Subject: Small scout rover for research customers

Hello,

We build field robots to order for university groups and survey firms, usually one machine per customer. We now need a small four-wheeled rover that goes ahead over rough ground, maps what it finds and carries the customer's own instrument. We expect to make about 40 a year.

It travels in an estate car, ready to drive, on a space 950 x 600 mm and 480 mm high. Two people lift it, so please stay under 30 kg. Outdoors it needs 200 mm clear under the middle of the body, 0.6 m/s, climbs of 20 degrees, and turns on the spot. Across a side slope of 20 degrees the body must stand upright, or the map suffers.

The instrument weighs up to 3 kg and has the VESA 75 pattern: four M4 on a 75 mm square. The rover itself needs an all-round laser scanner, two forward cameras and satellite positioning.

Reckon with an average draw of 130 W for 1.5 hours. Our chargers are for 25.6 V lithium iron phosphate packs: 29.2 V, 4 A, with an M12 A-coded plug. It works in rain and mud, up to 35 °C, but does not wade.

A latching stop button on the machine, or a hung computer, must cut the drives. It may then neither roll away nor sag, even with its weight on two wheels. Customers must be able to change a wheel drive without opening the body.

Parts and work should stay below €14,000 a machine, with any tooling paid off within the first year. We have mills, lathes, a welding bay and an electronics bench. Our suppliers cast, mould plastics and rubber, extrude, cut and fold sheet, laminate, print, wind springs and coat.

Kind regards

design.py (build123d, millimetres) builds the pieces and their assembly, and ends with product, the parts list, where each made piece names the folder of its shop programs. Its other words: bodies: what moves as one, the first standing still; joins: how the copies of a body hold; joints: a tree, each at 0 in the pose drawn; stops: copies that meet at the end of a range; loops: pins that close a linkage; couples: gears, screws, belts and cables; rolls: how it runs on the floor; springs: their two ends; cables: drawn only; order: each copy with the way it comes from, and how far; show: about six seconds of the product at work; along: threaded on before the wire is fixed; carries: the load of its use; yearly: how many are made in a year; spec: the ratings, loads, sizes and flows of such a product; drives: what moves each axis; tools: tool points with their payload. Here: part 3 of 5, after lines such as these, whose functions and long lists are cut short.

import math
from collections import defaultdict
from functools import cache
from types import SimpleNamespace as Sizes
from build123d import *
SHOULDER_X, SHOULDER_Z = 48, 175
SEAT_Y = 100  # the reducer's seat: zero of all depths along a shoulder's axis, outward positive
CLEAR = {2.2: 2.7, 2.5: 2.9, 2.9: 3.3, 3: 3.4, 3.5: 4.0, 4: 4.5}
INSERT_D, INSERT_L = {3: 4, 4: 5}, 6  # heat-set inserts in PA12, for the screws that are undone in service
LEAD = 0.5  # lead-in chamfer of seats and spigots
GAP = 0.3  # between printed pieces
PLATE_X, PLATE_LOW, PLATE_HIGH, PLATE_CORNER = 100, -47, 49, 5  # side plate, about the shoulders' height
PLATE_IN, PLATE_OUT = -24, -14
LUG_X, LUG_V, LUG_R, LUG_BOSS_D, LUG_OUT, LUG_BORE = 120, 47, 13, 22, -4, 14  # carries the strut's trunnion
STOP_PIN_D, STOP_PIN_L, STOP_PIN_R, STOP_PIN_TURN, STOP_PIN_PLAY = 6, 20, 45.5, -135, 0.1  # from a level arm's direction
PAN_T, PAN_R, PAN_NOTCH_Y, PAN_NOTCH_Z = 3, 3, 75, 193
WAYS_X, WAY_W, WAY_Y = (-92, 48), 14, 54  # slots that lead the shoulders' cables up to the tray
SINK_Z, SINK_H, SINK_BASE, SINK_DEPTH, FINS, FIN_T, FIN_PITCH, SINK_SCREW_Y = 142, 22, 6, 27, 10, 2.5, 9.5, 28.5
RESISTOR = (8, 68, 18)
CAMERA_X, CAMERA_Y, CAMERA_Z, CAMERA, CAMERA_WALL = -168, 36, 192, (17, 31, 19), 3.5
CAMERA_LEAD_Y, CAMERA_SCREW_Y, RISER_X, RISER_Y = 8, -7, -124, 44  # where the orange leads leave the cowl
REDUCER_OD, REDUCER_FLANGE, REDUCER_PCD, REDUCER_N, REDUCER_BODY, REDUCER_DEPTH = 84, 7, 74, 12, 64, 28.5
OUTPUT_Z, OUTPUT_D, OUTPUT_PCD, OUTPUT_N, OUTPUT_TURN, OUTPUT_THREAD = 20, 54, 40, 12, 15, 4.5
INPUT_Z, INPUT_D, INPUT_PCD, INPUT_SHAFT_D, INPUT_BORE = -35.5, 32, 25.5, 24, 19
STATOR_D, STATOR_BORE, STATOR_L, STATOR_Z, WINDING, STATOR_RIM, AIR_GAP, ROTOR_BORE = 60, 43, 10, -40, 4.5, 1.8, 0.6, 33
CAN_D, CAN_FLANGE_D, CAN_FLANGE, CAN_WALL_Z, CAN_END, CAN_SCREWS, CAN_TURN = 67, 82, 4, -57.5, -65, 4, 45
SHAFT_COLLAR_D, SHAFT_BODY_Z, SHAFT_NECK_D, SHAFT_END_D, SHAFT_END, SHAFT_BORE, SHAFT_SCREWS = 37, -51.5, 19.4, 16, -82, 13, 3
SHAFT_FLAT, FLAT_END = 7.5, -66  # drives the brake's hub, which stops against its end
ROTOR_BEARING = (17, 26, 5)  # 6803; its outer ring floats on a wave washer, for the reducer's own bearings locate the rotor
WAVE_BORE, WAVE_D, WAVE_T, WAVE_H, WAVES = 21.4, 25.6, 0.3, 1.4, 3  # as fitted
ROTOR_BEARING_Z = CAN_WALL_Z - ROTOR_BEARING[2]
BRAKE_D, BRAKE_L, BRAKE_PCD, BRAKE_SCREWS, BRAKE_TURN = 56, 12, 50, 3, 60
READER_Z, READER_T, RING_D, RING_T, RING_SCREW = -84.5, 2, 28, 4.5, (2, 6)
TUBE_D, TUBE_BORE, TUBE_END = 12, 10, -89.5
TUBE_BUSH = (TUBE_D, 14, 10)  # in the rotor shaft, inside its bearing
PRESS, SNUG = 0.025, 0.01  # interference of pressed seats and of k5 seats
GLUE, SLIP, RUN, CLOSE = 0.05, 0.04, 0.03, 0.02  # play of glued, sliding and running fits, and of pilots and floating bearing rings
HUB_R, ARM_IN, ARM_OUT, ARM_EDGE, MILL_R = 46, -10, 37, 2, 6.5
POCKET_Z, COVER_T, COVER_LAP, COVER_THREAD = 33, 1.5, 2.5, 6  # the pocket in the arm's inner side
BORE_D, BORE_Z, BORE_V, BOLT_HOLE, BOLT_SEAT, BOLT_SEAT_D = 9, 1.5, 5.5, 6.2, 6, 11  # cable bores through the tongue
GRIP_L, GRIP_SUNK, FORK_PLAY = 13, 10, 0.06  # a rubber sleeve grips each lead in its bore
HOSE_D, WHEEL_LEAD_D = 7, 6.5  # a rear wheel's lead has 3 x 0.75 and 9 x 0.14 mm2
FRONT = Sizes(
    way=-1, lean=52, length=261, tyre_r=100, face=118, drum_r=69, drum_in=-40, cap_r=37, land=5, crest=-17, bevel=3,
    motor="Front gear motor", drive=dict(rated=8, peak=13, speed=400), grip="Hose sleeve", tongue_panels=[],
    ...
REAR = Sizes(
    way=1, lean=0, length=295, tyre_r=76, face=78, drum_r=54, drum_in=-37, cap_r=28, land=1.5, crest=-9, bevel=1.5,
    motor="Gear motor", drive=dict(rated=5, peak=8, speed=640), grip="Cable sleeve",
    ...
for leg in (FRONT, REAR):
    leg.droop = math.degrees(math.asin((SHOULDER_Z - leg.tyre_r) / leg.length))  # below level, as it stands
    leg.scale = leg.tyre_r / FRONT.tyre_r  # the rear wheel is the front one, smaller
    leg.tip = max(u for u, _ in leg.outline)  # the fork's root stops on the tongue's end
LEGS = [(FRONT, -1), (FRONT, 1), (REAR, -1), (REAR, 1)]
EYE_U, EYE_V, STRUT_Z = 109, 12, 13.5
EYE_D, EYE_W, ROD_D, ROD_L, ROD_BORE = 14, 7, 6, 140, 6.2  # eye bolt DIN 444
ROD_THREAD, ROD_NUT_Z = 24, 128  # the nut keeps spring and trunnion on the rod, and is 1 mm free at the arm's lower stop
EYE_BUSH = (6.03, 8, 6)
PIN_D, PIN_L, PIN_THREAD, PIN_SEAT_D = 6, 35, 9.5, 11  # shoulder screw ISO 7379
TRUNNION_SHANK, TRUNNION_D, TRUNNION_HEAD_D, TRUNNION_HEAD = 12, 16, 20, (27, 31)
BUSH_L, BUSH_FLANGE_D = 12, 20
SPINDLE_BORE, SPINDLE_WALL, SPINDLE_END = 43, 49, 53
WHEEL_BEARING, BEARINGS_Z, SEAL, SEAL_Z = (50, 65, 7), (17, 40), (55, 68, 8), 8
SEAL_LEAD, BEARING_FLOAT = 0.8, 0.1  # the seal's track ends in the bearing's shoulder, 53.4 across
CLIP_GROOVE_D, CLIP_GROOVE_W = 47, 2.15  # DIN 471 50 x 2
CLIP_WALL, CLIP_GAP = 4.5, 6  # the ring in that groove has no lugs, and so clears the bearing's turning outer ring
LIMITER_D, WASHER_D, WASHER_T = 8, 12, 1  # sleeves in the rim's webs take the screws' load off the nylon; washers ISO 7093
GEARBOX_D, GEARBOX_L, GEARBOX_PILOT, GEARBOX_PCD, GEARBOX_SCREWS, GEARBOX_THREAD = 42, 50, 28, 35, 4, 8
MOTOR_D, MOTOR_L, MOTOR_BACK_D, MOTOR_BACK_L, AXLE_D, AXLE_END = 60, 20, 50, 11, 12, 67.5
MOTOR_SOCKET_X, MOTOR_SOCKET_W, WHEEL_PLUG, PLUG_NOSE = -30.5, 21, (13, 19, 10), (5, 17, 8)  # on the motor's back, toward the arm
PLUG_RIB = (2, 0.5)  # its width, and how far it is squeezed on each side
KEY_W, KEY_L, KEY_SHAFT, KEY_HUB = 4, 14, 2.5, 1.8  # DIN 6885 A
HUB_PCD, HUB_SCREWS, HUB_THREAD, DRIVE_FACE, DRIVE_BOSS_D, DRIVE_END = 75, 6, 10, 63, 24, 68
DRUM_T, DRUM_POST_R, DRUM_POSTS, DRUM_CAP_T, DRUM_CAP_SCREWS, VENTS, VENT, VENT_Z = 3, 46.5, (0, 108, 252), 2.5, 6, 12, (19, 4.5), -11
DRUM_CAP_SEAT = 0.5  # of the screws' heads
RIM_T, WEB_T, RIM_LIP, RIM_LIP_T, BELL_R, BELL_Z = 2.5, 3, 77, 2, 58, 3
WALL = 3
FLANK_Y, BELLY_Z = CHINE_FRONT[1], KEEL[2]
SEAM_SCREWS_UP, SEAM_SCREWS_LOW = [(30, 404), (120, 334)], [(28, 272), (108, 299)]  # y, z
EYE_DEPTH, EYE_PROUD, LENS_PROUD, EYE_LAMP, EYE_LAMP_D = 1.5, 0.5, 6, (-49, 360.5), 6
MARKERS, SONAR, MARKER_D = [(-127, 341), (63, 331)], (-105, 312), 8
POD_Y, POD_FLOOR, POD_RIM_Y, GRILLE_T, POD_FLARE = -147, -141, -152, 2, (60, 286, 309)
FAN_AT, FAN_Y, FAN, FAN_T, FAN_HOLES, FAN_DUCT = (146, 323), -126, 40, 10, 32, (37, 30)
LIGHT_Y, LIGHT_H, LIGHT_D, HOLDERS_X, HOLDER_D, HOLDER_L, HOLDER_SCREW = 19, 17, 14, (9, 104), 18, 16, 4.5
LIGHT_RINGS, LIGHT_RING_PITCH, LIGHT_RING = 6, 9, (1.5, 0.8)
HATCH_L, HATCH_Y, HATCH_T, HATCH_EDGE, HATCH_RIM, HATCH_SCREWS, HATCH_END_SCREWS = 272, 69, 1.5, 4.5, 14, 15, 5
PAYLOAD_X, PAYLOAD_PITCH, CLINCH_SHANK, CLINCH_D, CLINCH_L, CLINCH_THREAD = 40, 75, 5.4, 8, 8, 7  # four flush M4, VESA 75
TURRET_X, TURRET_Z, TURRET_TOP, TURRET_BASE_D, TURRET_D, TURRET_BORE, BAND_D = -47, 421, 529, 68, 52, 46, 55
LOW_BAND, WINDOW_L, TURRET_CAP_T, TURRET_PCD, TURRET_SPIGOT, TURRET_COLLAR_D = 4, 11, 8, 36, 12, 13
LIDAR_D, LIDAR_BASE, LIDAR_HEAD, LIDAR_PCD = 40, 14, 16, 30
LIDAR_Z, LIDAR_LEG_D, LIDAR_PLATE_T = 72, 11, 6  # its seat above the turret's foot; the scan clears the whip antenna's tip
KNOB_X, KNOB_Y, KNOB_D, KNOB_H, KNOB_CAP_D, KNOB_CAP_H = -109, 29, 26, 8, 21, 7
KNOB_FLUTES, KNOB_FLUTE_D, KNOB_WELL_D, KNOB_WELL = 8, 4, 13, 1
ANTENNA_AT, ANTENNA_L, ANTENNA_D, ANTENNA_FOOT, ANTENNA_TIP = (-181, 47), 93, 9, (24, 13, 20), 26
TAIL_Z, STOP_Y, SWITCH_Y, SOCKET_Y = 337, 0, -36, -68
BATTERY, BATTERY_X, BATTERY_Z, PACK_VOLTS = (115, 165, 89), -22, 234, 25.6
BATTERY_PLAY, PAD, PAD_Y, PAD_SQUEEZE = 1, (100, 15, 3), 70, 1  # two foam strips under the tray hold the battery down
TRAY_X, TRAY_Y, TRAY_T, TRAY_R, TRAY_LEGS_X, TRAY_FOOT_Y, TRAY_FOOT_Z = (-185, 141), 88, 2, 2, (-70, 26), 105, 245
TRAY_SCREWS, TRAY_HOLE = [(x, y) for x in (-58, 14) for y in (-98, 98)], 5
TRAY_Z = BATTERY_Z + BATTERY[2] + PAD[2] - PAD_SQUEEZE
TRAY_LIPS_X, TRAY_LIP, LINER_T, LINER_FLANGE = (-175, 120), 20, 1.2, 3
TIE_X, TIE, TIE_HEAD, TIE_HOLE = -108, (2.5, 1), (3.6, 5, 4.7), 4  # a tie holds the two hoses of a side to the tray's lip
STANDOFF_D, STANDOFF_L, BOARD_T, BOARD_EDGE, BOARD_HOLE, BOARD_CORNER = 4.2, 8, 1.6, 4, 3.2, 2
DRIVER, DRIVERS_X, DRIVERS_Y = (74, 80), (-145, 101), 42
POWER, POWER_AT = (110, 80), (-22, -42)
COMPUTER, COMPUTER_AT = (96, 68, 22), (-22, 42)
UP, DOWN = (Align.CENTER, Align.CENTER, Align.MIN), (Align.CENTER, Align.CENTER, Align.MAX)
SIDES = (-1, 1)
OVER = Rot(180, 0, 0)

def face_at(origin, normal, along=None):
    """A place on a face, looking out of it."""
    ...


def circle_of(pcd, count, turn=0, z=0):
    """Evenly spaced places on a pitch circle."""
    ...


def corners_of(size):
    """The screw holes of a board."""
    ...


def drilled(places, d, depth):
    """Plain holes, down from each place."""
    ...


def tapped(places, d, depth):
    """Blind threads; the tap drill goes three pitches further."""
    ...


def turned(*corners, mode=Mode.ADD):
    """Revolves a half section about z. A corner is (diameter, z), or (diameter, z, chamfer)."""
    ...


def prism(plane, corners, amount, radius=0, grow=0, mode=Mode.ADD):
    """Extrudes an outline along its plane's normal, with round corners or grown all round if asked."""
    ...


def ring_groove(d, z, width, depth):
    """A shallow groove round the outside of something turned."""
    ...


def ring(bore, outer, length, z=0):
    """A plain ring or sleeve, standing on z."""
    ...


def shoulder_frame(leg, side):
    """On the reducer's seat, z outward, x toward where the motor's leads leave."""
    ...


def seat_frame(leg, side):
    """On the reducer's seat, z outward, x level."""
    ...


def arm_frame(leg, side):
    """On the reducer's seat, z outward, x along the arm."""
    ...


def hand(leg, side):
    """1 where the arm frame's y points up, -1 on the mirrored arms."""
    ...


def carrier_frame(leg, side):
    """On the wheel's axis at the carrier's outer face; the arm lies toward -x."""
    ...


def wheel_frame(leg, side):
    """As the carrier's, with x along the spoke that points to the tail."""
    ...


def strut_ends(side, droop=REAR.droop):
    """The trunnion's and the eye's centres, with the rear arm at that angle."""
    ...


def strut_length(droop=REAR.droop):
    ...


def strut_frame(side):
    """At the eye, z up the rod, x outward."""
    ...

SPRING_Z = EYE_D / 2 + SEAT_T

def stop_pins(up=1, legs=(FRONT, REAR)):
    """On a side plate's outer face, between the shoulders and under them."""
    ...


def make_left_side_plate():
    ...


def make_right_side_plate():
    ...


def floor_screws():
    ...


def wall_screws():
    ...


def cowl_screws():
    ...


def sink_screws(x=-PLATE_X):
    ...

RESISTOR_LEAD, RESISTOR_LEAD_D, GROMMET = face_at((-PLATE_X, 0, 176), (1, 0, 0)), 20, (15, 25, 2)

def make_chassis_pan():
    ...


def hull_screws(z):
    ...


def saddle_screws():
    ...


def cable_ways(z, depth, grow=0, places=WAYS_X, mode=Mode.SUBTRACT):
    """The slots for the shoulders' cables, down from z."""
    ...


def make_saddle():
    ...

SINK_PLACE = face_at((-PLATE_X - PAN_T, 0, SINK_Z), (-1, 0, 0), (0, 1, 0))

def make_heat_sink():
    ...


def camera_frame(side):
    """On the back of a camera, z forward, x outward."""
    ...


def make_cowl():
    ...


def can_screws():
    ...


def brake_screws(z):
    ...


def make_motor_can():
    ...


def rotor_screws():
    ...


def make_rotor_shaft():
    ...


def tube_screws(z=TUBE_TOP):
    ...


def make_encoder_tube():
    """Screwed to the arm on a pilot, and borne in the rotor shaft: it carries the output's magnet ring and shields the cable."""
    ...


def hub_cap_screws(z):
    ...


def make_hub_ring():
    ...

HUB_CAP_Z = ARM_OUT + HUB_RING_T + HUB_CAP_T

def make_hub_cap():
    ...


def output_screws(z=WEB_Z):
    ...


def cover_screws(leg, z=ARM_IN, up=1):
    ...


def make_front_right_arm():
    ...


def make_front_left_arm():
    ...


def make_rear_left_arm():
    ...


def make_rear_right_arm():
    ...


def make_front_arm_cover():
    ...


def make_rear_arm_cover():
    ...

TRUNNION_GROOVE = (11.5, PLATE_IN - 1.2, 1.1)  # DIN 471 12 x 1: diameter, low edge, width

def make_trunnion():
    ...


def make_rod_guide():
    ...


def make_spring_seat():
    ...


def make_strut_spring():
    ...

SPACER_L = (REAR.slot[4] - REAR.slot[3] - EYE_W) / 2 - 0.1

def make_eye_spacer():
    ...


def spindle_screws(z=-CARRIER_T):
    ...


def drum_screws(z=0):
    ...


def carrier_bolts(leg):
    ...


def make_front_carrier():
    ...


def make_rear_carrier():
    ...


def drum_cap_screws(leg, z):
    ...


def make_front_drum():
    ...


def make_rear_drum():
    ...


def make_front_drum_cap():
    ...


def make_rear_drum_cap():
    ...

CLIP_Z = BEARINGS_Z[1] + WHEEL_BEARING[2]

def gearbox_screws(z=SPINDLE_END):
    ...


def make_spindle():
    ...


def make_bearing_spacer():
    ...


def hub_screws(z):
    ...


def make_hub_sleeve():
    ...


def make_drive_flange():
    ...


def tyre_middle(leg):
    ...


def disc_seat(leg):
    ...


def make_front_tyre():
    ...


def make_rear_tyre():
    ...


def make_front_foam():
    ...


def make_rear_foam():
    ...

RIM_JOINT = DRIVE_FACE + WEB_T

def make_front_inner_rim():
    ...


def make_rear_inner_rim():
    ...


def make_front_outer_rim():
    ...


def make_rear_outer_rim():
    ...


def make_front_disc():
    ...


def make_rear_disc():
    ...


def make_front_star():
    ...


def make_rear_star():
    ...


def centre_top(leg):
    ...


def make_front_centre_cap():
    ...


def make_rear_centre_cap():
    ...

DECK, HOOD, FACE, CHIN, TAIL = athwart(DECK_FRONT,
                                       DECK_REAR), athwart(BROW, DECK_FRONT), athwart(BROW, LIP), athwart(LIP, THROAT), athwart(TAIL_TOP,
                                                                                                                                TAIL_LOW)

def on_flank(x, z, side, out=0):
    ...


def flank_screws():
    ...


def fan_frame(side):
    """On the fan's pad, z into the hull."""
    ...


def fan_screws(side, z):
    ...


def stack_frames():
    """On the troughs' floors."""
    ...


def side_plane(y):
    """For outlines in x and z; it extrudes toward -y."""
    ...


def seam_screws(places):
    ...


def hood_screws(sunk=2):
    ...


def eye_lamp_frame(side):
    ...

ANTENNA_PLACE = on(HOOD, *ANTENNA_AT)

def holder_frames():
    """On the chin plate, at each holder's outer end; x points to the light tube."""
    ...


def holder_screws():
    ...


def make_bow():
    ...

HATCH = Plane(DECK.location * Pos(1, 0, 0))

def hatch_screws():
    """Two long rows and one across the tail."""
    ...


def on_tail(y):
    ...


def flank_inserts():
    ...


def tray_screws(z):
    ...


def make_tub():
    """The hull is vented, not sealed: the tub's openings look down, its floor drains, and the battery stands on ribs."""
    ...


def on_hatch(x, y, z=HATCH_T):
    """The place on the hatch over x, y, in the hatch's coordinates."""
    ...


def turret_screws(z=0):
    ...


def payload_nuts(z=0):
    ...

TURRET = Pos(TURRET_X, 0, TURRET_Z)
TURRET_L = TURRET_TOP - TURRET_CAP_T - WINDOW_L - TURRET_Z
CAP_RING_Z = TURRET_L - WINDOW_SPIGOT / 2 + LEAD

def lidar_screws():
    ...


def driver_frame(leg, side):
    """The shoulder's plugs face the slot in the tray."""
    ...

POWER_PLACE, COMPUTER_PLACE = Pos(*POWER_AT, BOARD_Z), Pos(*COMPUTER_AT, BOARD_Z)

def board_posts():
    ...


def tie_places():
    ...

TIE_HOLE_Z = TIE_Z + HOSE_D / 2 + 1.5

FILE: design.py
def make_tray():
    top, (start, end) = TRAY_Z + TRAY_T, TRAY_LIPS_X
    with BuildPart() as tray:
        with BuildSketch(Plane.YZ.offset(start)) as section:
            inner, foot = TRAY_Y - TRAY_T, TRAY_FOOT_Z + TRAY_T
            Polygon((0, top), (TRAY_Y, top), (TRAY_Y, foot), (TRAY_FOOT_Y, foot), (TRAY_FOOT_Y, TRAY_FOOT_Z), (inner, TRAY_FOOT_Z),
                    (inner, TRAY_Z), (0, TRAY_Z), align=None)
            for corner, r in (((TRAY_Y, top), TRAY_R + TRAY_T), ((inner, TRAY_Z), TRAY_R), ((TRAY_Y, foot), TRAY_R),
                              ((inner, TRAY_FOOT_Z), TRAY_R + TRAY_T)):
                fillet(section.vertices().sort_by_distance((*corner, 0))[0], r)
            mirror(about=Plane.YZ)
        extrude(amount=end - start, dir=(1, 0, 0))
        for x, align in zip(TRAY_LEGS_X, (Align.MAX, Align.MIN)):  # before and behind the legs only a stiffening lip is left
            with Locations((x, 0, top - TRAY_LIP)):
                Box(end - start, 2 * TRAY_FOOT_Y, top - TRAY_FOOT_Z, align=(align, Align.CENTER, Align.MAX), mode=Mode.SUBTRACT)
        half = TRAY_Y - TRAY_T - TRAY_R - 1
        prism(Plane.XY.offset(TRAY_Z), [(TRAY_X[0], -half), (TRAY_X[1], -half), (TRAY_X[1], half), (TRAY_X[0], half)], TRAY_T, radius=3)
        cable_ways(top, TRAY_T, grow=LINER_T + GAP)
        drilled(board_posts(), STANDOFF_D, STANDOFF_L)
        drilled(tray_screws(TRAY_FOOT_Z + TRAY_T), TRAY_HOLE, TRAY_T)
        drilled([face_at((TIE_X, side * TRAY_Y, TIE_HOLE_Z), (0, side, 0)) for side in SIDES], TIE_HOLE, TRAY_T)
    return tray.part


def make_slot_liner():
    """Keeps the cables off the edge of a slot in the tray."""
    with BuildPart() as liner:
        cable_ways(LINER_T, LINER_T, LINER_FLANGE, [0], Mode.ADD)
        cable_ways(0, 2 * TRAY_T, LINER_T, [0], Mode.ADD)
        cable_ways(LINER_T, LINER_T + 2 * TRAY_T, places=[0])
        chamfer(liner.faces().sort_by(Axis.Z)[-1].inner_wires().edges(), LEAD)
    return liner.part


def bare_board(size):
    with BuildPart() as board:
        with BuildSketch():
            RectangleRounded(*size, BOARD_CORNER)
            with Locations(*corners_of(size)):
                Circle(BOARD_HOLE / 2, mode=Mode.SUBTRACT)
        extrude(amount=BOARD_T)
    return board.part


def make_leg_driver():
    return bare_board(DRIVER)


def make_power_board():
    return bare_board(POWER)


# ================================================================ bought: screws and small parts
SOCKET = {2.5: 2, 3: 2.5, 4: 3, 5: 4, 6: 5}
CAP_HEAD = {2.5: 4.5, 3: 5.5, 4: 7, 6: 10}  # ISO 4762


def shank(d, length):
    return [(0, -length), (d, -length, 0.1 * d)]


def hex_socket(z, across, depth):
    with BuildSketch(Plane.XY.offset(z)) as socket:
        RegularPolygon(across / 2, 6, major_radius=False)
    extrude(socket.sketch, -depth, mode=Mode.SUBTRACT)


def make_cap_screw(d, length):
    with BuildPart() as screw:
        turned(*shank(d, length), (d, 0), (CAP_HEAD[d], 0), (CAP_HEAD[d], d, 0.1 * d), (0, d))
        hex_socket(d, SOCKET[d], 0.55 * d)
    return screw.part


def make_button_screw(d, length):
    with BuildPart() as screw:
        turned(*shank(d, length), (d, 0), (1.9 * d, 0), (1.9 * d, 0.1 * d), (1.5 * d, 0.38 * d), (0.9 * d, 0.55 * d), (0, 0.55 * d))
        hex_socket(0.55 * d, SOCKET[d] - 0.5, 0.35 * d)
    return screw.part


def make_countersunk_screw(d, length):
    with BuildPart() as screw:
        turned(*shank(d, length), (d, -0.62 * d), (2.24 * d, 0), (0, 0))
        hex_socket(0, SOCKET[d] - 0.5, 0.45 * d)
    return screw.part


def make_pan_screw(d, length, pointed=True):
    head, high = 1.88 * d, 0.8 * d
    tip = [(0, -length), (0.2 * d, -length), (d, 0.8 * d - length)] if pointed else shank(d, length)
    with BuildPart() as screw:
        turned(*tip, (d, 0), (head, 0), (head, high, 0.3 * d), (0, high))
        with Locations((0, 0, high)):
            with PolarLocations(0, 2, angular_range=180):
                Box(d, 0.25 * d, 0.5 * d, align=DOWN, mode=Mode.SUBTRACT)
    return screw.part


def make_set_screw(d, length):
    with BuildPart() as screw:
        turned(*shank(d, length), (d, 0), (0, 0))
        hex_socket(0, 0.45 * d, 0.4 * length)
    return screw.part


def make_nut(d, across, high):
    with BuildPart() as nut:
        with BuildSketch():
            RegularPolygon(across / 2, 6, major_radius=False)
            Circle(d / 2, mode=Mode.SUBTRACT)
        extrude(amount=high)
    return nut.part


def make_lock_nut():
    with BuildPart() as nut:
        add(make_nut(ROD_D, 10, 5.2))
        turned((ROD_D, 5.2), (9.4, 5.2), (9.4, 7, 0.7), (ROD_D, 7))
    return nut.part


def make_circlip(groove, wide, lug, thick):
    """DIN 471, as it sits in its groove."""
    with BuildPart() as clip:
        with BuildSketch():
            Circle(groove / 2 + wide)
            with Locations((0, -groove / 2 - lug)):
                Rectangle(3 * lug, 2 * lug, align=(Align.CENTER, Align.MIN))
            Circle(groove / 2 + lug, mode=Mode.INTERSECT)
            Circle(groove / 2, mode=Mode.SUBTRACT)
            Rectangle(lug, groove, align=(Align.CENTER, Align.MAX), mode=Mode.SUBTRACT)
            with PolarLocations(groove / 2 + lug / 2, 2, start_angle=270 - math.degrees(2 * lug / (groove + lug)),
                                angular_range=math.degrees(8 * lug / (groove + lug))):
                Circle(lug / 4.5, mode=Mode.SUBTRACT)
        extrude(amount=thick)
    return clip.part


def make_spindle_circlip():
    """A snap ring of even section, as it sits in its groove."""
    with BuildPart() as clip:
        with BuildSketch():
            Circle(CLIP_GROOVE_D / 2 + CLIP_WALL)
            Circle(CLIP_GROOVE_D / 2, mode=Mode.SUBTRACT)
            Rectangle(CLIP_GAP, CLIP_GROOVE_D, align=(Align.CENTER, Align.MAX), mode=Mode.SUBTRACT)
        extrude(amount=CLIP_T)
    return clip.part


def make_key():
    with BuildPart() as key:
        with BuildSketch():
            SlotOverall(KEY_L, KEY_W)
        extrude(amount=KEY_W)
    return key.part


KEY_PLACE = face_at((AXLE_D / 2 - KEY_SHAFT, 0, AXLE_END - 1 - KEY_L / 2), (1, 0, 0), (0, 0, 1))


def solid_of(*corners):
    """A bought part that is round."""
    with BuildPart() as part:
        turned(*corners)
    return part.part


def make_o_ring(bore, cord):
    with BuildPart() as o_ring:
        Torus((bore + cord) / 2, cord / 2)
    return o_ring.part


def make_wave_washer():
    def wave(d):
        rise = (WAVE_H - WAVE_T) / 2
        return Edge.make_spline([(d / 2 * math.cos(a), d / 2 * math.sin(a), rise + rise * math.cos(WAVES * a))
                                 for a in map(math.radians, range(0, 360, 10))], periodic=True)

    with BuildPart() as washer:
        extrude(Face.make_surface_from_curves(wave(WAVE_BORE), wave(WAVE_D)), WAVE_T, dir=(0, 0, 1))
    return washer.part


def make_stop_pin():
    return solid_of((0, 0), (STOP_PIN_D, 0, LEAD), (STOP_PIN_D, STOP_PIN_L, LEAD), (0, STOP_PIN_L))


def make_insert(d):
    return ring(d, INSERT_D[d], INSERT_L, -INSERT_L)


def make_grommet():
    bore, outer, flange = GROMMET
    return solid_of((bore, flange, 0.4), (outer, flange, 0.8), (outer, 0), (RESISTOR_LEAD_D, 0), (RESISTOR_LEAD_D, -PAN_T), (outer, -PAN_T),
                    (outer, -PAN_T - flange, 0.8), (bore, -PAN_T - flange, 0.4))


def make_cable_tie():
    """Drawn tight round two hoses and the edge of the tray's lip; x runs outward from the lip's inner face."""
    wide, thick = TIE
    with BuildPart() as tie:
        with BuildSketch() as bundle:
            Rectangle(TRAY_T + 2 * HOSE_D, HOSE_D, align=(Align.MIN, Align.CENTER))
            fillet(bundle.vertices().group_by(Axis.X)[-1], HOSE_D / 2 - 0.1)
        extrude(offset(bundle.sketch, thick, mode=Mode.PRIVATE), wide / 2, both=True)
        extrude(bundle.sketch, wide, both=True, mode=Mode.SUBTRACT)
        Box(*TIE_HEAD, align=(Align.MAX, Align.CENTER, Align.CENTER))
    return tie.part


def make_pad():
    with BuildPart() as pad:
        Box(*PAD, align=DOWN)
    return pad.part


def make_bush():
    return solid_of((TRUNNION_SHANK, 1 - BUSH_L), (LUG_BORE, 1 - BUSH_L, 0.3), (LUG_BORE, 0), (BUSH_FLANGE_D, 0), (BUSH_FLANGE_D, 1),
                    (TRUNNION_SHANK, 1, LEAD))


def make_eye_bolt():
    with BuildPart() as bolt:
        Cylinder(EYE_D / 2, EYE_W, rotation=(0, 90, 0))
        turned((0, 0), (ROD_D, 0), (ROD_D, ROD_L, LEAD), (0, ROD_L))
        drilled([face_at((EYE_W / 2, 0, 0), (1, 0, 0))], EYE_BUSH[1] - SNUG, EYE_W)
    return bolt.part


def make_shoulder_screw():
    with BuildPart() as screw:
        turned(*shank(5, PIN_THREAD), (5, -2.4), (3.9, -2.4), (3.9, 0), (PIN_D - 0.02, 0), (PIN_D - 0.02, PIN_L), (10, PIN_L),
               (10, PIN_L + 4.5, 0.4), (0, PIN_L + 4.5))
        hex_socket(PIN_L + 4.5, 3, 2.4)
    return screw.part


# ================================================================ bought: shoulder drive
def make_reducer_housing():
    bore, cup = INPUT_SHAFT_D + 0.9, OUTPUT_D + 0.9
    with BuildPart() as case:
        turned((bore, -REDUCER_DEPTH), (REDUCER_BODY, -REDUCER_DEPTH, 0.8), (REDUCER_BODY, 0), (REDUCER_OD, 0),
               (REDUCER_OD, REDUCER_FLANGE), (REDUCER_BODY, REDUCER_FLANGE),
               (REDUCER_BODY, OUTPUT_Z - 1, 0.8), (cup, OUTPUT_Z - 1), (cup, 2), (bore, 2))
        drilled(circle_of(REDUCER_PCD, REDUCER_N, 0, REDUCER_FLANGE), 3.5, REDUCER_FLANGE)
    return case.part


def make_reducer_output():
    bore, seal = INPUT_SHAFT_D + 0.9, INPUT_SHAFT_D + 5
    with BuildPart() as disc:
        turned((bore, 2.3), (OUTPUT_D, 2.3, LEAD), (OUTPUT_D, OUTPUT_Z, LEAD), (seal, OUTPUT_Z), (seal, OUTPUT_Z - 1), (bore, OUTPUT_Z - 1))
        tapped(output_screws(OUTPUT_Z), 3, OUTPUT_THREAD)
    return disc.part


def input_threads():
    return [Pos(0, 0, INPUT_Z) * OVER * p for p in circle_of(INPUT_PCD, 6)]


def make_reducer_input():
    collar, top = -REDUCER_DEPTH - 0.4, OUTPUT_Z + 1
    with BuildPart() as shaft:
        turned((INPUT_BORE, INPUT_Z), (INPUT_D, INPUT_Z), (INPUT_D, collar), (INPUT_SHAFT_D, collar), (INPUT_SHAFT_D, top, LEAD),
               (INPUT_BORE, top, LEAD))
        tapped(input_threads(), 3, OUTPUT_THREAD)
    return shaft.part


def make_stator():
    with BuildPart() as stack:
        add(ring(STATOR_BORE, STATOR_D, STATOR_L))
        with PolarLocations(STATOR_BORE / 2, 18):
            Box(2.4, 1.2, STATOR_L, align=UP, mode=Mode.SUBTRACT)
    return stack.part


def make_windings():
    inner, outer = STATOR_BORE + 2.6, STATOR_D - 2 * STATOR_RIM
    with BuildPart() as windings:
        for z, way in ((0, -1), (STATOR_L, 1)):
            end = z + way * WINDING
            turned((inner, z), (outer, z), (outer, end, 1.3), (inner, end, 1.3))
            with Locations(*circle_of((inner + outer) / 2, 18, 0, end)):
                Box(8, 0.9, 1.5 * WINDING, mode=Mode.SUBTRACT)
    return windings.part


def make_hall_board():
    with BuildPart() as board:
        add(ring(STATOR_BORE + 0.8, STATOR_D - 5, 1.2, STATOR_L + WINDING))
        split(bisect_by=Plane.YZ, keep=Keep.TOP)
    return board.part


def make_rotor():
    outer = STATOR_BORE - 2 * AIR_GAP
    with BuildPart() as rotor:
        add(ring(ROTOR_BORE, outer, STATOR_L + 4, -2))
        with Locations(*circle_of(outer, 20, 0, -2)):
            Box(4.8, 0.5, STATOR_L + 4, align=UP, mode=Mode.SUBTRACT)
    return rotor.part


def make_brake():
    back = CAN_END - BRAKE_L
    with BuildPart() as brake:
        turned((22, CAN_END), (BRAKE_D, CAN_END, LEAD), (BRAKE_D, back, LEAD), (22, back), (22, CAN_END - 4.5), (44, CAN_END - 4.5),
               (44, CAN_END - 2), (22, CAN_END - 2))
        drilled(brake_screws(back), CLEAR[2.5], BRAKE_L)
    return brake.part


def make_brake_disc():
    """Its hub slides on the shaft's flat, between the flat's end and the motor's magnet ring."""
    back, low, high = SHAFT_END + RING_T, CAN_END - 4.2, CAN_END - 2.3
    with BuildPart() as disc:
        turned((SHAFT_END_D, back), (21, back), (21, low), (43, low), (43, high), (21, high), (21, FLAT_END), (SHAFT_END_D, FLAT_END))
        with Locations((SHAFT_FLAT, 0, back)):
            Box(1, SHAFT_END_D / 2, FLAT_END - back, align=(Align.MIN, Align.CENTER, Align.MIN))
    return disc.part


def ring_screw(r):
    return face_at((r, 0, RING_T / 2), (1, 0, 0))


def make_magnet_ring(bore):
    with BuildPart() as part:
        add(ring(bore, RING_D, RING_T))
        drilled([ring_screw(RING_D / 2)], RING_SCREW[0], RING_D / 2)
    return part.part


def make_encoder_reader():
    with BuildPart() as reader:
        add(ring(SHAFT_END_D, BRAKE_D, READER_T, READER_Z))
        with Locations(*brake_screws(READER_Z)):
            Cylinder(2.75, CAN_END - BRAKE_L - READER_Z, align=DOWN)
        drilled(brake_screws(READER_Z), CLEAR[2.5], BRAKE_L)
    return reader.part


# ================================================================ bought: wheel drive
MOTOR_Z = SPINDLE_WALL - GEARBOX_L
MOTOR_END = MOTOR_Z - MOTOR_L - MOTOR_BACK_L
AXLE_START = SPINDLE_WALL - 12
PLUG_PLACE = face_at((MOTOR_SOCKET_X, 0, MOTOR_END + MOTOR_BACK_L / 2), (-1, 0, 0), (0, 1, 0))


def plug_nose(place, deep, grow=0, mode=Mode.ADD):
    """One corner is cut off, so that it goes in one way only."""
    u, v = PLUG_NOSE[1] / 2, PLUG_NOSE[2] / 2
    prism(Plane(place), [(-u, -v), (u, -v), (u, 0), (u - v, v), (-u, v)], -deep, grow=grow, mode=mode)

def make_gear_motor():
    back, nose = MOTOR_Z - MOTOR_L, SPINDLE_WALL + 2
    with BuildPart() as case:
        turned((0, MOTOR_END), (MOTOR_BACK_D, MOTOR_END, 1), (MOTOR_BACK_D, back), (MOTOR_D, back, 1), (MOTOR_D, MOTOR_Z, 1),
               (GEARBOX_D, MOTOR_Z), (GEARBOX_D, SPINDLE_WALL, LEAD),
               (GEARBOX_PILOT, SPINDLE_WALL), (GEARBOX_PILOT, nose, 0.3), (AXLE_D + 0.1, nose), (AXLE_D + 0.1, AXLE_START - 0.1),
               (0, AXLE_START - 0.1))
        with Locations((0, 0, MOTOR_END)):
            Box(-MOTOR_SOCKET_X, MOTOR_SOCKET_W, MOTOR_BACK_L, align=(Align.MAX, Align.CENTER, Align.MIN))
        plug_nose(PLUG_PLACE, PLUG_NOSE[0] + LEAD, mode=Mode.SUBTRACT)
        tapped(gearbox_screws(SPINDLE_WALL), 4, GEARBOX_THREAD)
    return case.part


def make_wheel_plug():
    """Moulded onto the wheel's lead; the soft rib on its nose seals and grips in the motor's socket."""
    long, wide, high = WHEEL_PLUG
    with BuildPart() as plug:
        Box(wide, high, long, align=UP)
        fillet(plug.edges().filter_by(Axis.Z), 1.5)
        plug_nose(Pos(), PLUG_NOSE[0], -0.1)
        plug_nose(Pos(0, 0, -1), PLUG_RIB[0], PLUG_RIB[1])
    return plug.part


def make_gear_motor_shaft():
    with BuildPart() as shaft:
        turned((0, AXLE_START), (AXLE_D, AXLE_START), (AXLE_D, AXLE_END, LEAD), (0, AXLE_END))
        add(KEY_PLACE * make_key(), mode=Mode.SUBTRACT)
    return shaft.part


def make_bearing_ring(sizes, outer):
    bore, outside, wide = sizes
    d = bore + 0.33 * (outside - bore) + 0.1 * outer
    track = [(d, 0, 0.2), (d, 0.3 * wide), (d - 1.2, 0.4 * wide), (d - 1.2, 0.6 * wide), (d, 0.7 * wide), (d, wide, 0.2)]
    seat = outside if outer else bore
    return solid_of(*track, (seat, wide, 0.2), (seat, 0, 0.2))


def make_seal():
    """DIN 3760 AS: the sprung lip faces the bearings, the dust lip the open side."""
    bore, outer, wide = SEAL
    return solid_of((bore + 3.5, 0), (outer, 0, LEAD), (outer, wide, LEAD), (outer - 4, wide), (outer - 4, 2.2), (bore + 4.8, 2.2),
                    (bore + 4.8, wide - 0.4), (bore + 3.6, wide - 0.4),
                    (bore, 0.72 * wide), (bore + 3.2, 2.2), (bore + 3.2, 1.6), (bore, 0.8), (bore, 0.3))


# ================================================================ bought: supply, sensors and lamps
def make_battery():
    with BuildPart() as pack:
        Box(*BATTERY, align=UP)
        fillet(pack.edges().filter_by(Axis.Z), 4)
    return pack.part


def make_computer():
    length, width, high = COMPUTER
    with BuildPart() as computer:
        add(bare_board((length, width)))
        with Locations((0, 0, BOARD_T)):
            Box(length - 18, width - 18, high / 2, align=UP)
            with GridLocations(6, 0, 9, 1):
                Box(1.5, width - 22, high - BOARD_T, align=UP)
    return computer.part


RESISTOR_PLACE, RESISTOR_FOOT = face_at((-PLATE_X, 0, SINK_Z), (1, 0, 0), (0, 1, 0)), 2


def make_resistor():
    high, length, width = RESISTOR
    with BuildPart() as resistor:
        Box(length, width, RESISTOR_FOOT, align=UP)
        Box(length - 22, width, high, align=UP)
        drilled([Pos(side * SINK_SCREW_Y, 0, RESISTOR_FOOT) for side in SIDES], CLEAR[3], RESISTOR_FOOT)
    return resistor.part


CAMERA_THREAD = Pos(CAMERA_SCREW_Y, 0) * OVER


def make_camera():
    depth, wide, high = CAMERA
    with BuildPart() as camera:
        Box(wide, high, depth - 4, align=UP)
        turned((0, 0), (14, 0), (14, depth, LEAD), (10, depth), (8, depth - 1), (0, depth - 1))
        tapped([CAMERA_THREAD], 3, 6)
    return camera.part


def lidar_threads():
    return [OVER * p for p in circle_of(LIDAR_PCD, 3)]


def make_lidar_base():
    with BuildPart() as base:
        turned((0, 0), (LIDAR_D, 0, LEAD), (LIDAR_D, LIDAR_BASE, LEAD), (12.1, LIDAR_BASE), (12.1, 4), (0, 4))
        tapped(lidar_threads(), 3, 5)
    return base.part


def make_lidar_head():
    low = LIDAR_BASE + 0.5
    with BuildPart() as head:
        turned((0, 4.1), (12, 4.1), (12, low), (LIDAR_D - 2, low), (LIDAR_D - 2, low + LIDAR_HEAD, 1.5), (0, low + LIDAR_HEAD))
        drilled([Rot(0, 0, turn) * face_at((LIDAR_D / 2, 0, low + LIDAR_HEAD / 2), (1, 0, 0)) for turn in (160, 200)], 8, 3)
    return head.part


STUD_D, STUD_L = 6, 8  # bulkhead studs of the antennas


def make_satellite_antenna():
    with BuildPart() as antenna:
        turned(*shank(STUD_D, STUD_L), (STUD_D, 0), (KNOB_D, 0), (KNOB_D, KNOB_H, 1.5), (0, KNOB_H))
        drilled(circle_of(KNOB_D + 1, KNOB_FLUTES, 0, KNOB_H), KNOB_FLUTE_D, KNOB_H - 1.5)
    return antenna.part


def make_whip():
    foot, top = ANTENNA_FOOT[2], ANTENNA_L - ANTENNA_TIP
    return solid_of(*shank(STUD_D, STUD_L), (STUD_D, foot), (ANTENNA_D + 1, foot), (ANTENNA_D - 0.6, top), (5, top),
                    (5, ANTENNA_L - 6.5, LEAD), (0, ANTENNA_L - 6.5))


LAMP_L = 12


def make_eye_lamp():
    return solid_of((0, -LAMP_L), (EYE_LAMP_D, -LAMP_L), (EYE_LAMP_D, 0, 1), (0, 0))


def make_flank_lamp(bezel):
    """A marker lamp or a range sensor."""
    return solid_of((0, -LAMP_L), (MARKER_D, -LAMP_L, LEAD), (MARKER_D, 0), (bezel, 0), (bezel, 2, 1.2), (0, 2))


LIGHT_L = HOLDERS_X[1] - HOLDERS_X[0] - HOLDER_L - 0.2


def make_light_tube():
    with BuildPart() as tube:
        turned((0, 0), (LIGHT_D, 0, LEAD), (LIGHT_D, LIGHT_L, LEAD), (0, LIGHT_L))
        for k in range(LIGHT_RINGS):
            ring_groove(LIGHT_D, LIGHT_L / 2 + (k - (LIGHT_RINGS - 1) / 2) * LIGHT_RING_PITCH, *LIGHT_RING)
    return tube.part


def make_fan_frame():
    with BuildPart() as frame:
        with BuildSketch():
            RectangleRounded(FAN, FAN, 3.4)
            Circle(FAN / 2 - 1.3, mode=Mode.SUBTRACT)
            with GridLocations(FAN_HOLES, FAN_HOLES, 2, 2):
                Circle(1.75, mode=Mode.SUBTRACT)
        extrude(amount=FAN_T)
        Cylinder(10.5, 2, align=UP)
        with PolarLocations(14.5, 3, start_angle=-90):
            Box(10, 3.8, 2, align=UP)
        Cylinder(1.5, FAN_T - 3, align=UP)
    return frame.part


def make_fan_rotor():
    with BuildPart() as rotor:
        turned((3.1, 2.4), (21, 2.4), (21, FAN_T - 0.5, 0.8), (0, FAN_T - 0.5), (0, FAN_T - 2.9), (3.1, FAN_T - 2.9))
        with Locations(*[p * Rot(40, 0, 0) for p in circle_of(27, 7, 0, 6)]):
            Box(8, 8, 0.8)
    return rotor.part


STOP_D, STOP_COLLAR, STOP_HEAD, STOP_RISE, STOP_TRAVEL, STOP_THREAD, STOP_DEEP = 16, 20, 30, 27, 4, 9.5, 28
SWITCH_D, SWITCH_THREAD, SWITCH_DEEP, SWITCH_TRAVEL = 12, 12, 20, 2
SOCKET_D, SOCKET_PITCH, SOCKET_FLANGE_D, SOCKET_FRONT, SOCKET_BACK, SOCKET_CUP = 16, 1.5, 20, 4, 15, 4
COUPLING_D, COUPLING_L, CONTACTS_D, CONTACTS_PCD = 12, 9, 8.4, 5  # M12 x 1, A-coded, IEC 61076-2-101


def make_stop_body():
    return solid_of((0, -STOP_THREAD), (STOP_D, -STOP_THREAD), (STOP_D, 0), (STOP_COLLAR, 0), (STOP_COLLAR, 5, 1), (13.2, 5),
                    (13.2, -STOP_TRAVEL), (0, -STOP_TRAVEL))


def make_stop_head():
    with BuildPart() as head:
        turned((0, 0), (13.1, 0), (13.1, STOP_RISE - 14), (STOP_HEAD, STOP_RISE - 14, 1), (STOP_HEAD, STOP_RISE), (0, STOP_RISE))
        fillet(head.edges().group_by(Axis.Z)[-1].filter_by(GeomType.CIRCLE), 7)
    return head.part


def make_stop_contacts():
    with BuildPart() as contacts:
        with Locations((0, 0, -STOP_THREAD)):
            Box(STOP_COLLAR, STOP_COLLAR, STOP_DEEP - STOP_THREAD, align=DOWN)
        with Locations((0, 0, -STOP_DEEP)):
            with GridLocations(8.8, 0, 2, 1):
                Box(2.8, 0.5, 6, align=DOWN)
    return contacts.part


def make_switch_case():
    with BuildPart() as case:
        turned((0, -SWITCH_DEEP), (SWITCH_D - 2, -SWITCH_DEEP), (SWITCH_D - 2, -SWITCH_THREAD), (SWITCH_D, -SWITCH_THREAD), (SWITCH_D, 0),
               (SWITCH_D + 3, 0), (SWITCH_D + 3, 2, 1), (8.1, 2), (8.1, -6), (0, -6))
        with Locations((0, 0, -SWITCH_DEEP)):
            with GridLocations(5, 0, 2, 1):
                Box(0.5, 2.8, 5, align=DOWN)
    return case.part


def make_switch_button():
    return solid_of((0, SWITCH_TRAVEL - 6), (8, SWITCH_TRAVEL - 6), (8, 2 + SWITCH_TRAVEL, LEAD), (0, 2 + SWITCH_TRAVEL))


def make_charge_socket():
    """Female: its contacts lie deep in the insert, two for each pole."""
    floor, face = SOCKET_FRONT - COUPLING_L, SOCKET_FRONT - 1
    with BuildPart() as socket:
        turned((0, -SOCKET_BACK), (SOCKET_D, -SOCKET_BACK, LEAD), (SOCKET_D, 0), (SOCKET_FLANGE_D, 0), (SOCKET_FLANGE_D, SOCKET_FRONT, LEAD),
               (COUPLING_D, SOCKET_FRONT), (COUPLING_D, floor), (CONTACTS_D, floor), (CONTACTS_D, face, 0.3), (0, face))
        drilled(circle_of(CONTACTS_PCD, 4, 0, face), 1.2, 6)
        with Locations(*circle_of(CONTACTS_PCD, 4, 0, -SOCKET_BACK)):
            Cylinder(0.8, SOCKET_CUP, align=DOWN)
    return socket.part


CAP_THREAD = 6


def make_socket_cap():
    bore = CONTACTS_D + 0.6
    with BuildPart() as cap:
        turned((0, 0), (bore, 0), (bore, -CAP_THREAD), (COUPLING_D, -CAP_THREAD, LEAD), (COUPLING_D, 0), (16, 0), (16, 7, 1), (0, 7))
        drilled(circle_of(17, 12, 0, 7), 2, 6)
    return cap.part


def make_clinch_nut():
    """Closed at its end, so that the deck stays tight."""
    top = HATCH_T - 0.1
    with BuildPart() as nut:
        turned((0, -CLINCH_L), (CLINCH_D, -CLINCH_L, LEAD), (CLINCH_D, 0), (CLINCH_SHANK, 0), (CLINCH_SHANK, top), (0, top))
        drilled([Pos(0, 0, top)], 4, CLINCH_THREAD)
    return nut.part


# ================================================================ where every copy stands
PLACES = defaultdict(list)


def placed(frame, places):
    """Enters each piece's places in PLACES, and gives the names of these copies, by piece."""
    names = {}
    for name, spots in places.items():
        spots = [frame * p for p in (spots if isinstance(spots, list) else [spots])]
        names[name] = [f"{name}-{len(PLACES[name]) + k + 1}" for k in range(len(spots))]
        PLACES[name] += spots
    return names


def at(z=0):
    return Pos(0, 0, z)


HERE = Pos()
CLIP_T, SMALL_CLIP_T = 2, 1


def plate_frame(side):
    return face_at((0, side * SEAT_Y, SHOULDER_Z), (0, side, 0), (1, 0, 0))


def leg_copies(leg, side):
    """The copies of one leg, by the body that they move with."""
    end, up = "Front" if leg is FRONT else "Rear", hand(leg, side)
    shoulder, on_arm, carrier = shoulder_frame(leg, side), arm_frame(leg, side), carrier_frame(leg, side)
    motor, top, web = at(STATOR_Z) * OVER, centre_top(leg), RIM_JOINT + WEB_T
    names = Sizes(leg=leg, side=side, end=end, name=f"{end} {'left' if side < 0 else 'right'}")
    bearing, bearings = at(ROTOR_BEARING_Z), [at(z) for z in BEARINGS_Z]
    output_ring = at(TUBE_END) * Rot(0, 0, -90 * up)  # its set screw looks down, toward the pan
    names.fixed = placed(seat_frame(leg, side), {
        "Reducer housing": HERE, "Flange screw": circle_of(REDUCER_PCD, REDUCER_N, 0, REDUCER_FLANGE)})
    names.fixed |= placed(plate_frame(side), {"Stop pin": stop_pins(-side, [leg])[0] * at(PLATE_IN - PLATE_OUT)})
    names.fixed |= placed(shoulder, {
        "Motor can": HERE, "Can screw": can_screws(), "Stator": motor, "Windings": motor, "Hall board": motor,
        "Rotor bearing outer": bearing, "Wave washer": bearing * at(-WAVE_H), "Brake": HERE, "Encoder reader": HERE,
        "Brake screw": brake_screws(READER_Z)})
    names.rotor = placed(shoulder, {
        "Reducer input": HERE, "Rotor shaft": HERE, "Rotor": motor, "Rotor screw": rotor_screws(), "Rotor bearing inner": bearing,
        "Tube bush": bearing, "Brake disc": HERE, "Motor ring": at(SHAFT_END),
        "Motor ring screw": at(SHAFT_END) * ring_screw(SHAFT_FLAT - SLIP + RING_SCREW[1])})
    names.arm = placed(on_arm, {
        f"{names.name} arm": HERE, "Reducer output": HERE, "Output screw": output_screws(), "Encoder tube": HERE,
        "Tube screw": tube_screws(), "Output ring": output_ring,
        "Output ring screw": output_ring * ring_screw((TUBE_D - RUN) / 2 + RING_SCREW[1]), "Hub ring": HERE, "Hub cap": HERE,
        "Hub cap screw": hub_cap_screws(HUB_CAP_Z), leg.grip: [face_at((leg.tip - GRIP_SUNK, up * v, BORE_Z), (-1, 0, 0)) for v in leg.bores],
        f"{end} arm cover": at(ARM_IN - COVER_T) if up > 0 else at(ARM_IN) * OVER, "Cover screw": cover_screws(leg, ARM_IN - COVER_T, up)})
    names.arm |= placed(carrier, {
        f"{end} carrier": HERE, f"{end} fork bolt": [p * at(-BOLT_SEAT) for p in carrier_bolts(leg)], "Spindle": HERE,
        "Spindle screw": spindle_screws(), leg.motor: HERE, "Wheel plug": PLUG_PLACE, "Gearbox screw": gearbox_screws(),
        "Wheel bearing inner": bearings, "Bearing spacer": HERE, "Spindle circlip": at(CLIP_Z + BEARING_FLOAT), f"{end} drum": HERE,
        "Drum screw": drum_screws(), f"{end} drum cap": HERE,
        "Drum cap screw": drum_cap_screws(leg, leg.drum_in - DRUM_CAP_T + DRUM_CAP_SEAT)})
    names.wheel = placed(wheel_frame(leg, side), {
        f"{leg.motor} shaft": HERE, "Key": KEY_PLACE, "Hub sleeve": HERE, "Wheel bearing outer": bearings, "Seal": at(SEAL_Z),
        "Drive flange": HERE, f"{end} inner rim": HERE, f"{end} outer rim": HERE, f"{end} tyre": at(tyre_middle(leg)),
        f"{end} foam": at(tyre_middle(leg)), "Rim sleeve": hub_screws(DRIVE_FACE), "Rim washer": hub_screws(web),
        "Rim screw": hub_screws(web + WASHER_T),
        "Centre insert": at(disc_seat(leg)), f"{end} disc": HERE, f"{end} star": HERE, f"{end} centre cap": HERE, "Centre screw": at(top)})
    names.trunnion = names.rod = {}
    if leg is REAR:
        (lug, eye), pin, low, high = strut_ends(side), Pos(EYE_U, up * EYE_V), *leg.slot[3:]
        trunnion = face_at((lug.X, side * SEAT_Y, lug.Z), (0, side, 0), lug - eye)
        names.fixed |= placed(trunnion, {"Trunnion bush": at(LUG_OUT)})
        names.arm |= placed(on_arm * pin, {"Eye pin": at(low), "Eye spacer": [at(low), at(high - SPACER_L)]})
        names.trunnion = placed(trunnion, {"Trunnion": HERE, "Trunnion circlip": at(PLATE_IN - 0.15 - SMALL_CLIP_T)})
        names.trunnion |= placed(strut_frame(side), {"Rod guide": at(strut_length())})
        names.rod = placed(strut_frame(side), {
            "Eye bolt": HERE, "Eye bush": face_at((-EYE_BUSH[2] / 2, 0, 0), (1, 0, 0)), "Spring seat": at(EYE_D / 2),
            "Strut spring": at(SPRING_Z), "Rod nut": at(ROD_NUT_Z)})
    return names


LEG_COPIES = [leg_copies(*leg) for leg in LEGS]
placed(HERE, {  # chassis
    "Left side plate": plate_frame(-1), "Right side plate": plate_frame(1), "Chassis pan": HERE, "Floor screw": floor_screws(),
    "Wall screw": wall_screws(),
    "Saddle": HERE, "Saddle screw": saddle_screws(), "Grommet": RESISTOR_LEAD, "Heat sink": SINK_PLACE, "Brake resistor": RESISTOR_PLACE,
    "Sink screw": sink_screws(RESISTOR_FOOT - PLATE_X),
    "Cowl": HERE, "Cowl screw": cowl_screws(), "Camera": [camera_frame(side) for side in SIDES],
    "Camera screw": [camera_frame(side) * at(-WALL) * CAMERA_THREAD for side in SIDES]})
placed(HERE, {  # lower hull
    "Tub": HERE, "Bow": HERE, "Lower seam screw": seam_screws(SEAM_SCREWS_LOW), "Hull washer": hull_screws(BELLY_Z + WALL),
    "Hull screw": hull_screws(BELLY_Z + WALL + WASHER_T), "Chin plate": CHIN.location, "Flank insert": flank_inserts(),
    "Hood insert": hood_screws(7), "Tray insert": tray_screws(TRAY_FOOT_Z),
    "Light holder": holder_frames(), "Holder screw": holder_screws(), "Hoop": [CHIN.location * Pos(0, side * LIGHT_Y) for side in SIDES],
    "Light tube": [CHIN.location * face_at((HOLDERS_X[0] + HOLDER_L / 2 + 0.1, side * LIGHT_Y, LIGHT_H), (1, 0, 0)) for side in SIDES]})
placed(HERE, {  # battery and boards
    "Battery": Pos(BATTERY_X, 0, BATTERY_Z), "Tray": HERE, "Tray screw": tray_screws(TRAY_FOOT_Z + TRAY_T),
    "Slot liner": [Pos(x, 0, TRAY_Z + TRAY_T) for x in WAYS_X], "Battery pad": [Pos(BATTERY_X, side * PAD_Y, TRAY_Z) for side in SIDES],
    "Cable tie": tie_places(), "Standoff": [p * at(-STANDOFF_L) for p in board_posts()],
    "Board screw": [p * at(BOARD_T) for p in board_posts()],
    "Leg driver": [driver_frame(*leg) for leg in LEGS], "Power board": POWER_PLACE, "Computer": COMPUTER_PLACE})
placed(HERE, {  # upper hull
    "Upper shell": HERE, "Nose": HERE, "Upper seam screw": seam_screws(SEAM_SCREWS_UP), "Flank screw": flank_screws(),
    "Hood screw": hood_screws(), "Hatch gasket": HATCH.location,
    "Left bezel": HERE, "Right bezel": HERE, "Left lens": HERE, "Right lens": HERE, "Nose lamp": [eye_lamp_frame(side) for side in SIDES],
    "Marker lamp": [on_flank(x, z, side) for side in SIDES for x, z in MARKERS], "Range sensor": [on_flank(*SONAR, side) for side in SIDES],
    "Flank nut": [on_flank(x, z, side, -WALL) * Rot(180, 0, 90) for side in SIDES for x, z in (*MARKERS, SONAR)],
    "Air stack": stack_frames(), "Stack cap": stack_frames(), "Fan": [fan_frame(side) for side in SIDES],
    "Fan rotor": [fan_frame(side) for side in SIDES],
    "Fan screw": [p for side in SIDES for p in fan_screws(side, FAN_T)],
    "Pod grille": [side_plane(y).location for y in (POD_FLOOR, GRILLE_T - POD_FLOOR)],
    "Pod rim": [side_plane(y).location for y in (POD_FLOOR - GRILLE_T, -POD_RIM_Y)]})
placed(ANTENNA_PLACE, {"Antenna foot": HERE, "Whip": HERE, "Antenna tip": at(ANTENNA_L - ANTENNA_TIP), "Whip nut": at(-WALL) * OVER})
placed(on_tail(STOP_Y), {"Stop button": HERE, "Stop head": HERE, "Stop contacts": HERE, "Stop nut": at(-WALL) * OVER})
SWITCH_PLACE, SOCKET_PLACE = on_tail(SWITCH_Y), on_tail(SOCKET_Y)
placed(SWITCH_PLACE, {"Main switch": HERE, "Switch button": HERE, "Switch nut": at(-WALL) * OVER})
placed(SOCKET_PLACE, {"Charge socket": HERE, "Socket nut": at(-WALL) * OVER, "Socket cap": at(SOCKET_FRONT)})
KNOBS = [on_hatch(KNOB_X, side * KNOB_Y) for side in SIDES]
placed(HATCH.location, {
    "Hatch": HERE, "Hatch screw": [Pos(*p, HATCH_T) for p in hatch_screws()], "Turret screw": turret_screws(), "Satellite antenna": KNOBS,
    "Antenna nut": [p * at(-HATCH_T) * OVER for p in KNOBS], "Knob cap": [p * at(KNOB_H) for p in KNOBS], "Payload nut": payload_nuts(),
    "Turret gasket": on_hatch(TURRET_X, 0)})
placed(TURRET, {
    "Turret base": HERE, "Lidar": at(LIDAR_Z), "Lidar head": at(LIDAR_Z), "Lidar screw": lidar_screws(), "Turret body": HERE,
    "Low band": HERE, "Turret window": at(TURRET_L), "Turret cap": at(TURRET_L + WINDOW_L), "Cap ring": at(CAP_RING_Z)})


def copies(name, piece):
    return [place * piece for place in PLACES[name]]


if __name__ == "__main__":
    assembly = Compound(children=[
        *copies("Left side plate", make_left_side_plate()),  # Left side plate
        *copies("Right side plate", make_right_side_plate()),  # Right side plate
        *copies("Stop pin", make_stop_pin()),  # Stop pin
        *copies("Chassis pan", make_chassis_pan()),  # Chassis pan
        *copies("Floor screw", make_button_screw(4, 12)),  # Floor screw
        *copies("Wall screw", make_button_screw(4, 12)),  # Wall screw
        *copies("Saddle", make_saddle()),  # Saddle
        *copies("Saddle screw", make_button_screw(4, 12)),  # Saddle screw
        *copies("Grommet", make_grommet()),  # Grommet
        *copies("Heat sink", make_heat_sink()),  # Heat sink
        *copies("Brake resistor", make_resistor()),  # Brake resistor
        *copies("Sink screw", make_cap_screw(3, 10)),  # Sink screw
        *copies("Cowl", make_cowl()),  # Cowl
        *copies("Cowl screw", make_pan_screw(2.9, 9.5)),  # Cowl screw
        *copies("Camera", make_camera()),  # Camera
        *copies("Camera screw", make_button_screw(3, 8)),  # Camera screw
        *copies("Reducer housing", make_reducer_housing()),  # Reducer housing
        *copies("Reducer output", make_reducer_output()),  # Reducer output
        *copies("Reducer input", make_reducer_input()),  # Reducer input
        *copies("Flange screw", make_cap_screw(3, 14)),  # Flange screw
        *copies("Motor can", make_motor_can()),  # Motor can
        *copies("Can screw", make_cap_screw(3, 10)),  # Can screw
        *copies("Stator", make_stator()),  # Stator
        *copies("Windings", make_windings()),  # Windings
        *copies("Hall board", make_hall_board()),  # Hall board
        *copies("Rotor", make_rotor()),  # Rotor
        *copies("Rotor shaft", make_rotor_shaft()),  # Rotor shaft
        *copies("Rotor screw", make_cap_screw(3, 20)),  # Rotor screw
        *copies("Rotor bearing outer", make_bearing_ring(ROTOR_BEARING, outer=True)),  # Rotor bearing outer
        *copies("Rotor bearing inner", make_bearing_ring(ROTOR_BEARING, outer=False)),  # Rotor bearing inner
        *copies("Wave washer", make_wave_washer()),  # Wave washer
        *copies("Tube bush", ring(*TUBE_BUSH)),  # Tube bush
        *copies("Brake", make_brake()),  # Brake
        *copies("Brake disc", make_brake_disc()),  # Brake disc
        *copies("Encoder reader", make_encoder_reader()),  # Encoder reader
        *copies("Motor ring", make_magnet_ring(SHAFT_END_D)),  # Motor ring
        *copies("Motor ring screw", make_set_screw(*RING_SCREW)),  # Motor ring screw
        *copies("Output ring", make_magnet_ring(TUBE_D)),  # Output ring
        *copies("Output ring screw", make_set_screw(*RING_SCREW)),  # Output ring screw
        *copies("Brake screw", make_cap_screw(2.5, 25)),  # Brake screw
        *copies("Encoder tube", make_encoder_tube()),  # Encoder tube
        *copies("Tube screw", make_cap_screw(2.5, 5)),  # Tube screw
        *copies("Front left arm", make_front_left_arm()),  # Front left arm
        *copies("Front right arm", make_front_right_arm()),  # Front right arm
        *copies("Rear left arm", make_rear_left_arm()),  # Rear left arm
        *copies("Rear right arm", make_rear_right_arm()),  # Rear right arm
        *copies("Output screw", make_cap_screw(3, 10)),  # Output screw
        *copies("Hub ring", make_hub_ring()),  # Hub ring
        *copies("Hub cap", make_hub_cap()),  # Hub cap
        *copies("Hub cap screw", make_countersunk_screw(2.5, 12)),  # Hub cap screw
        *copies("Front arm cover", make_front_arm_cover()),  # Front arm cover
        *copies("Rear arm cover", make_rear_arm_cover()),  # Rear arm cover
        *copies("Cover screw", make_button_screw(3, 6)),  # Cover screw
        *copies("Trunnion bush", make_bush()),  # Trunnion bush
        *copies("Trunnion", make_trunnion()),  # Trunnion
        *copies("Trunnion circlip", make_circlip(TRUNNION_GROOVE[0], 1.5, 3.3, SMALL_CLIP_T)),  # Trunnion circlip
        *copies("Rod guide", make_rod_guide()),  # Rod guide
        *copies("Eye bolt", make_eye_bolt()),  # Eye bolt
        *copies("Eye bush", ring(*EYE_BUSH)),  # Eye bush
        *copies("Spring seat", make_spring_seat()),  # Spring seat
        *copies("Strut spring", make_strut_spring()),  # Strut spring
        *copies("Rod nut", make_lock_nut()),  # Rod nut
        *copies("Eye spacer", make_eye_spacer()),  # Eye spacer
        *copies("Eye pin", make_shoulder_screw()),  # Eye pin
        *copies("Front carrier", make_front_carrier()),  # Front carrier
        *copies("Rear carrier", make_rear_carrier()),  # Rear carrier
        *copies("Front fork bolt", make_cap_screw(6, 45)),  # Front fork bolt
        *copies("Rear fork bolt", make_cap_screw(6, 35)),  # Rear fork bolt
        *copies("Cable sleeve", ring(WHEEL_LEAD_D, BORE_D + GAP, GRIP_L)),  # Cable sleeve
        *copies("Hose sleeve", ring(HOSE_D, BORE_D + GAP, GRIP_L)),  # Hose sleeve
        *copies("Spindle", make_spindle()),  # Spindle
        *copies("Spindle screw", make_cap_screw(4, 14)),  # Spindle screw
        *copies("Gear motor", make_gear_motor()),  # Gear motor
        *copies("Gear motor shaft", make_gear_motor_shaft()),  # Gear motor shaft
        *copies("Front gear motor", make_gear_motor()),  # Front gear motor
        *copies("Front gear motor shaft", make_gear_motor_shaft()),  # Front gear motor shaft
        *copies("Wheel plug", make_wheel_plug()),  # Wheel plug
        *copies("Gearbox screw", make_button_screw(4, 10)),  # Gearbox screw
        *copies("Key", make_key()),  # Key
        *copies("Wheel bearing inner", make_bearing_ring(WHEEL_BEARING, outer=False)),  # Wheel bearing inner
        *copies("Wheel bearing outer", make_bearing_ring(WHEEL_BEARING, outer=True)),  # Wheel bearing outer
        *copies("Bearing spacer", make_bearing_spacer()),  # Bearing spacer
        *copies("Spindle circlip", make_spindle_circlip()),  # Spindle circlip
        *copies("Seal", make_seal()),  # Seal
        *copies("Hub sleeve", make_hub_sleeve()),  # Hub sleeve
        *copies("Drive flange", make_drive_flange()),  # Drive flange
        *copies("Front drum", make_front_drum()),  # Front drum
        *copies("Front drum cap", make_front_drum_cap()),  # Front drum cap
        *copies("Front inner rim", make_front_inner_rim()),  # Front inner rim
        *copies("Front outer rim", make_front_outer_rim()),  # Front outer rim
        *copies("Front tyre", make_front_tyre()),  # Front tyre
        *copies("Front foam", make_front_foam()),  # Front foam
        *copies("Front disc", make_front_disc()),  # Front disc
        *copies("Front star", make_front_star()),  # Front star
        *copies("Front centre cap", make_front_centre_cap()),  # Front centre cap
        *copies("Rear drum", make_rear_drum()),  # Rear drum
        *copies("Rear drum cap", make_rear_drum_cap()),  # Rear drum cap
        *copies("Rear inner rim", make_rear_inner_rim()),  # Rear inner rim
        *copies("Rear outer rim", make_rear_outer_rim()),  # Rear outer rim
        *copies("Rear tyre", make_rear_tyre()),  # Rear tyre
        *copies("Rear foam", make_rear_foam()),  # Rear foam
        *copies("Rear disc", make_rear_disc()),  # Rear disc
        *copies("Rear star", make_rear_star()),  # Rear star
        *copies("Rear centre cap", make_rear_centre_cap()),  # Rear centre cap
        *copies("Drum screw", make_pan_screw(2.9, 13)),  # Drum screw
        *copies("Drum cap screw", make_pan_screw(2.2, 6.5)),  # Drum cap screw
        *copies("Rim sleeve", ring(4.3, LIMITER_D, 2 * WEB_T)),  # Rim sleeve
        *copies("Rim washer", ring(4.3, WASHER_D, WASHER_T)),  # Rim washer
        *copies("Rim screw", make_cap_screw(4, 20)),  # Rim screw
        *copies("Centre insert", make_insert(4)),  # Centre insert
        *copies("Centre screw", make_countersunk_screw(4, 12)),  # Centre screw
        *copies("Tub", make_tub()),  # Tub
        *copies("Bow", make_bow()),  # Bow
        *copies("Flank insert", make_insert(3)),  # Flank insert
        *copies("Hood insert", make_insert(3)),  # Hood insert
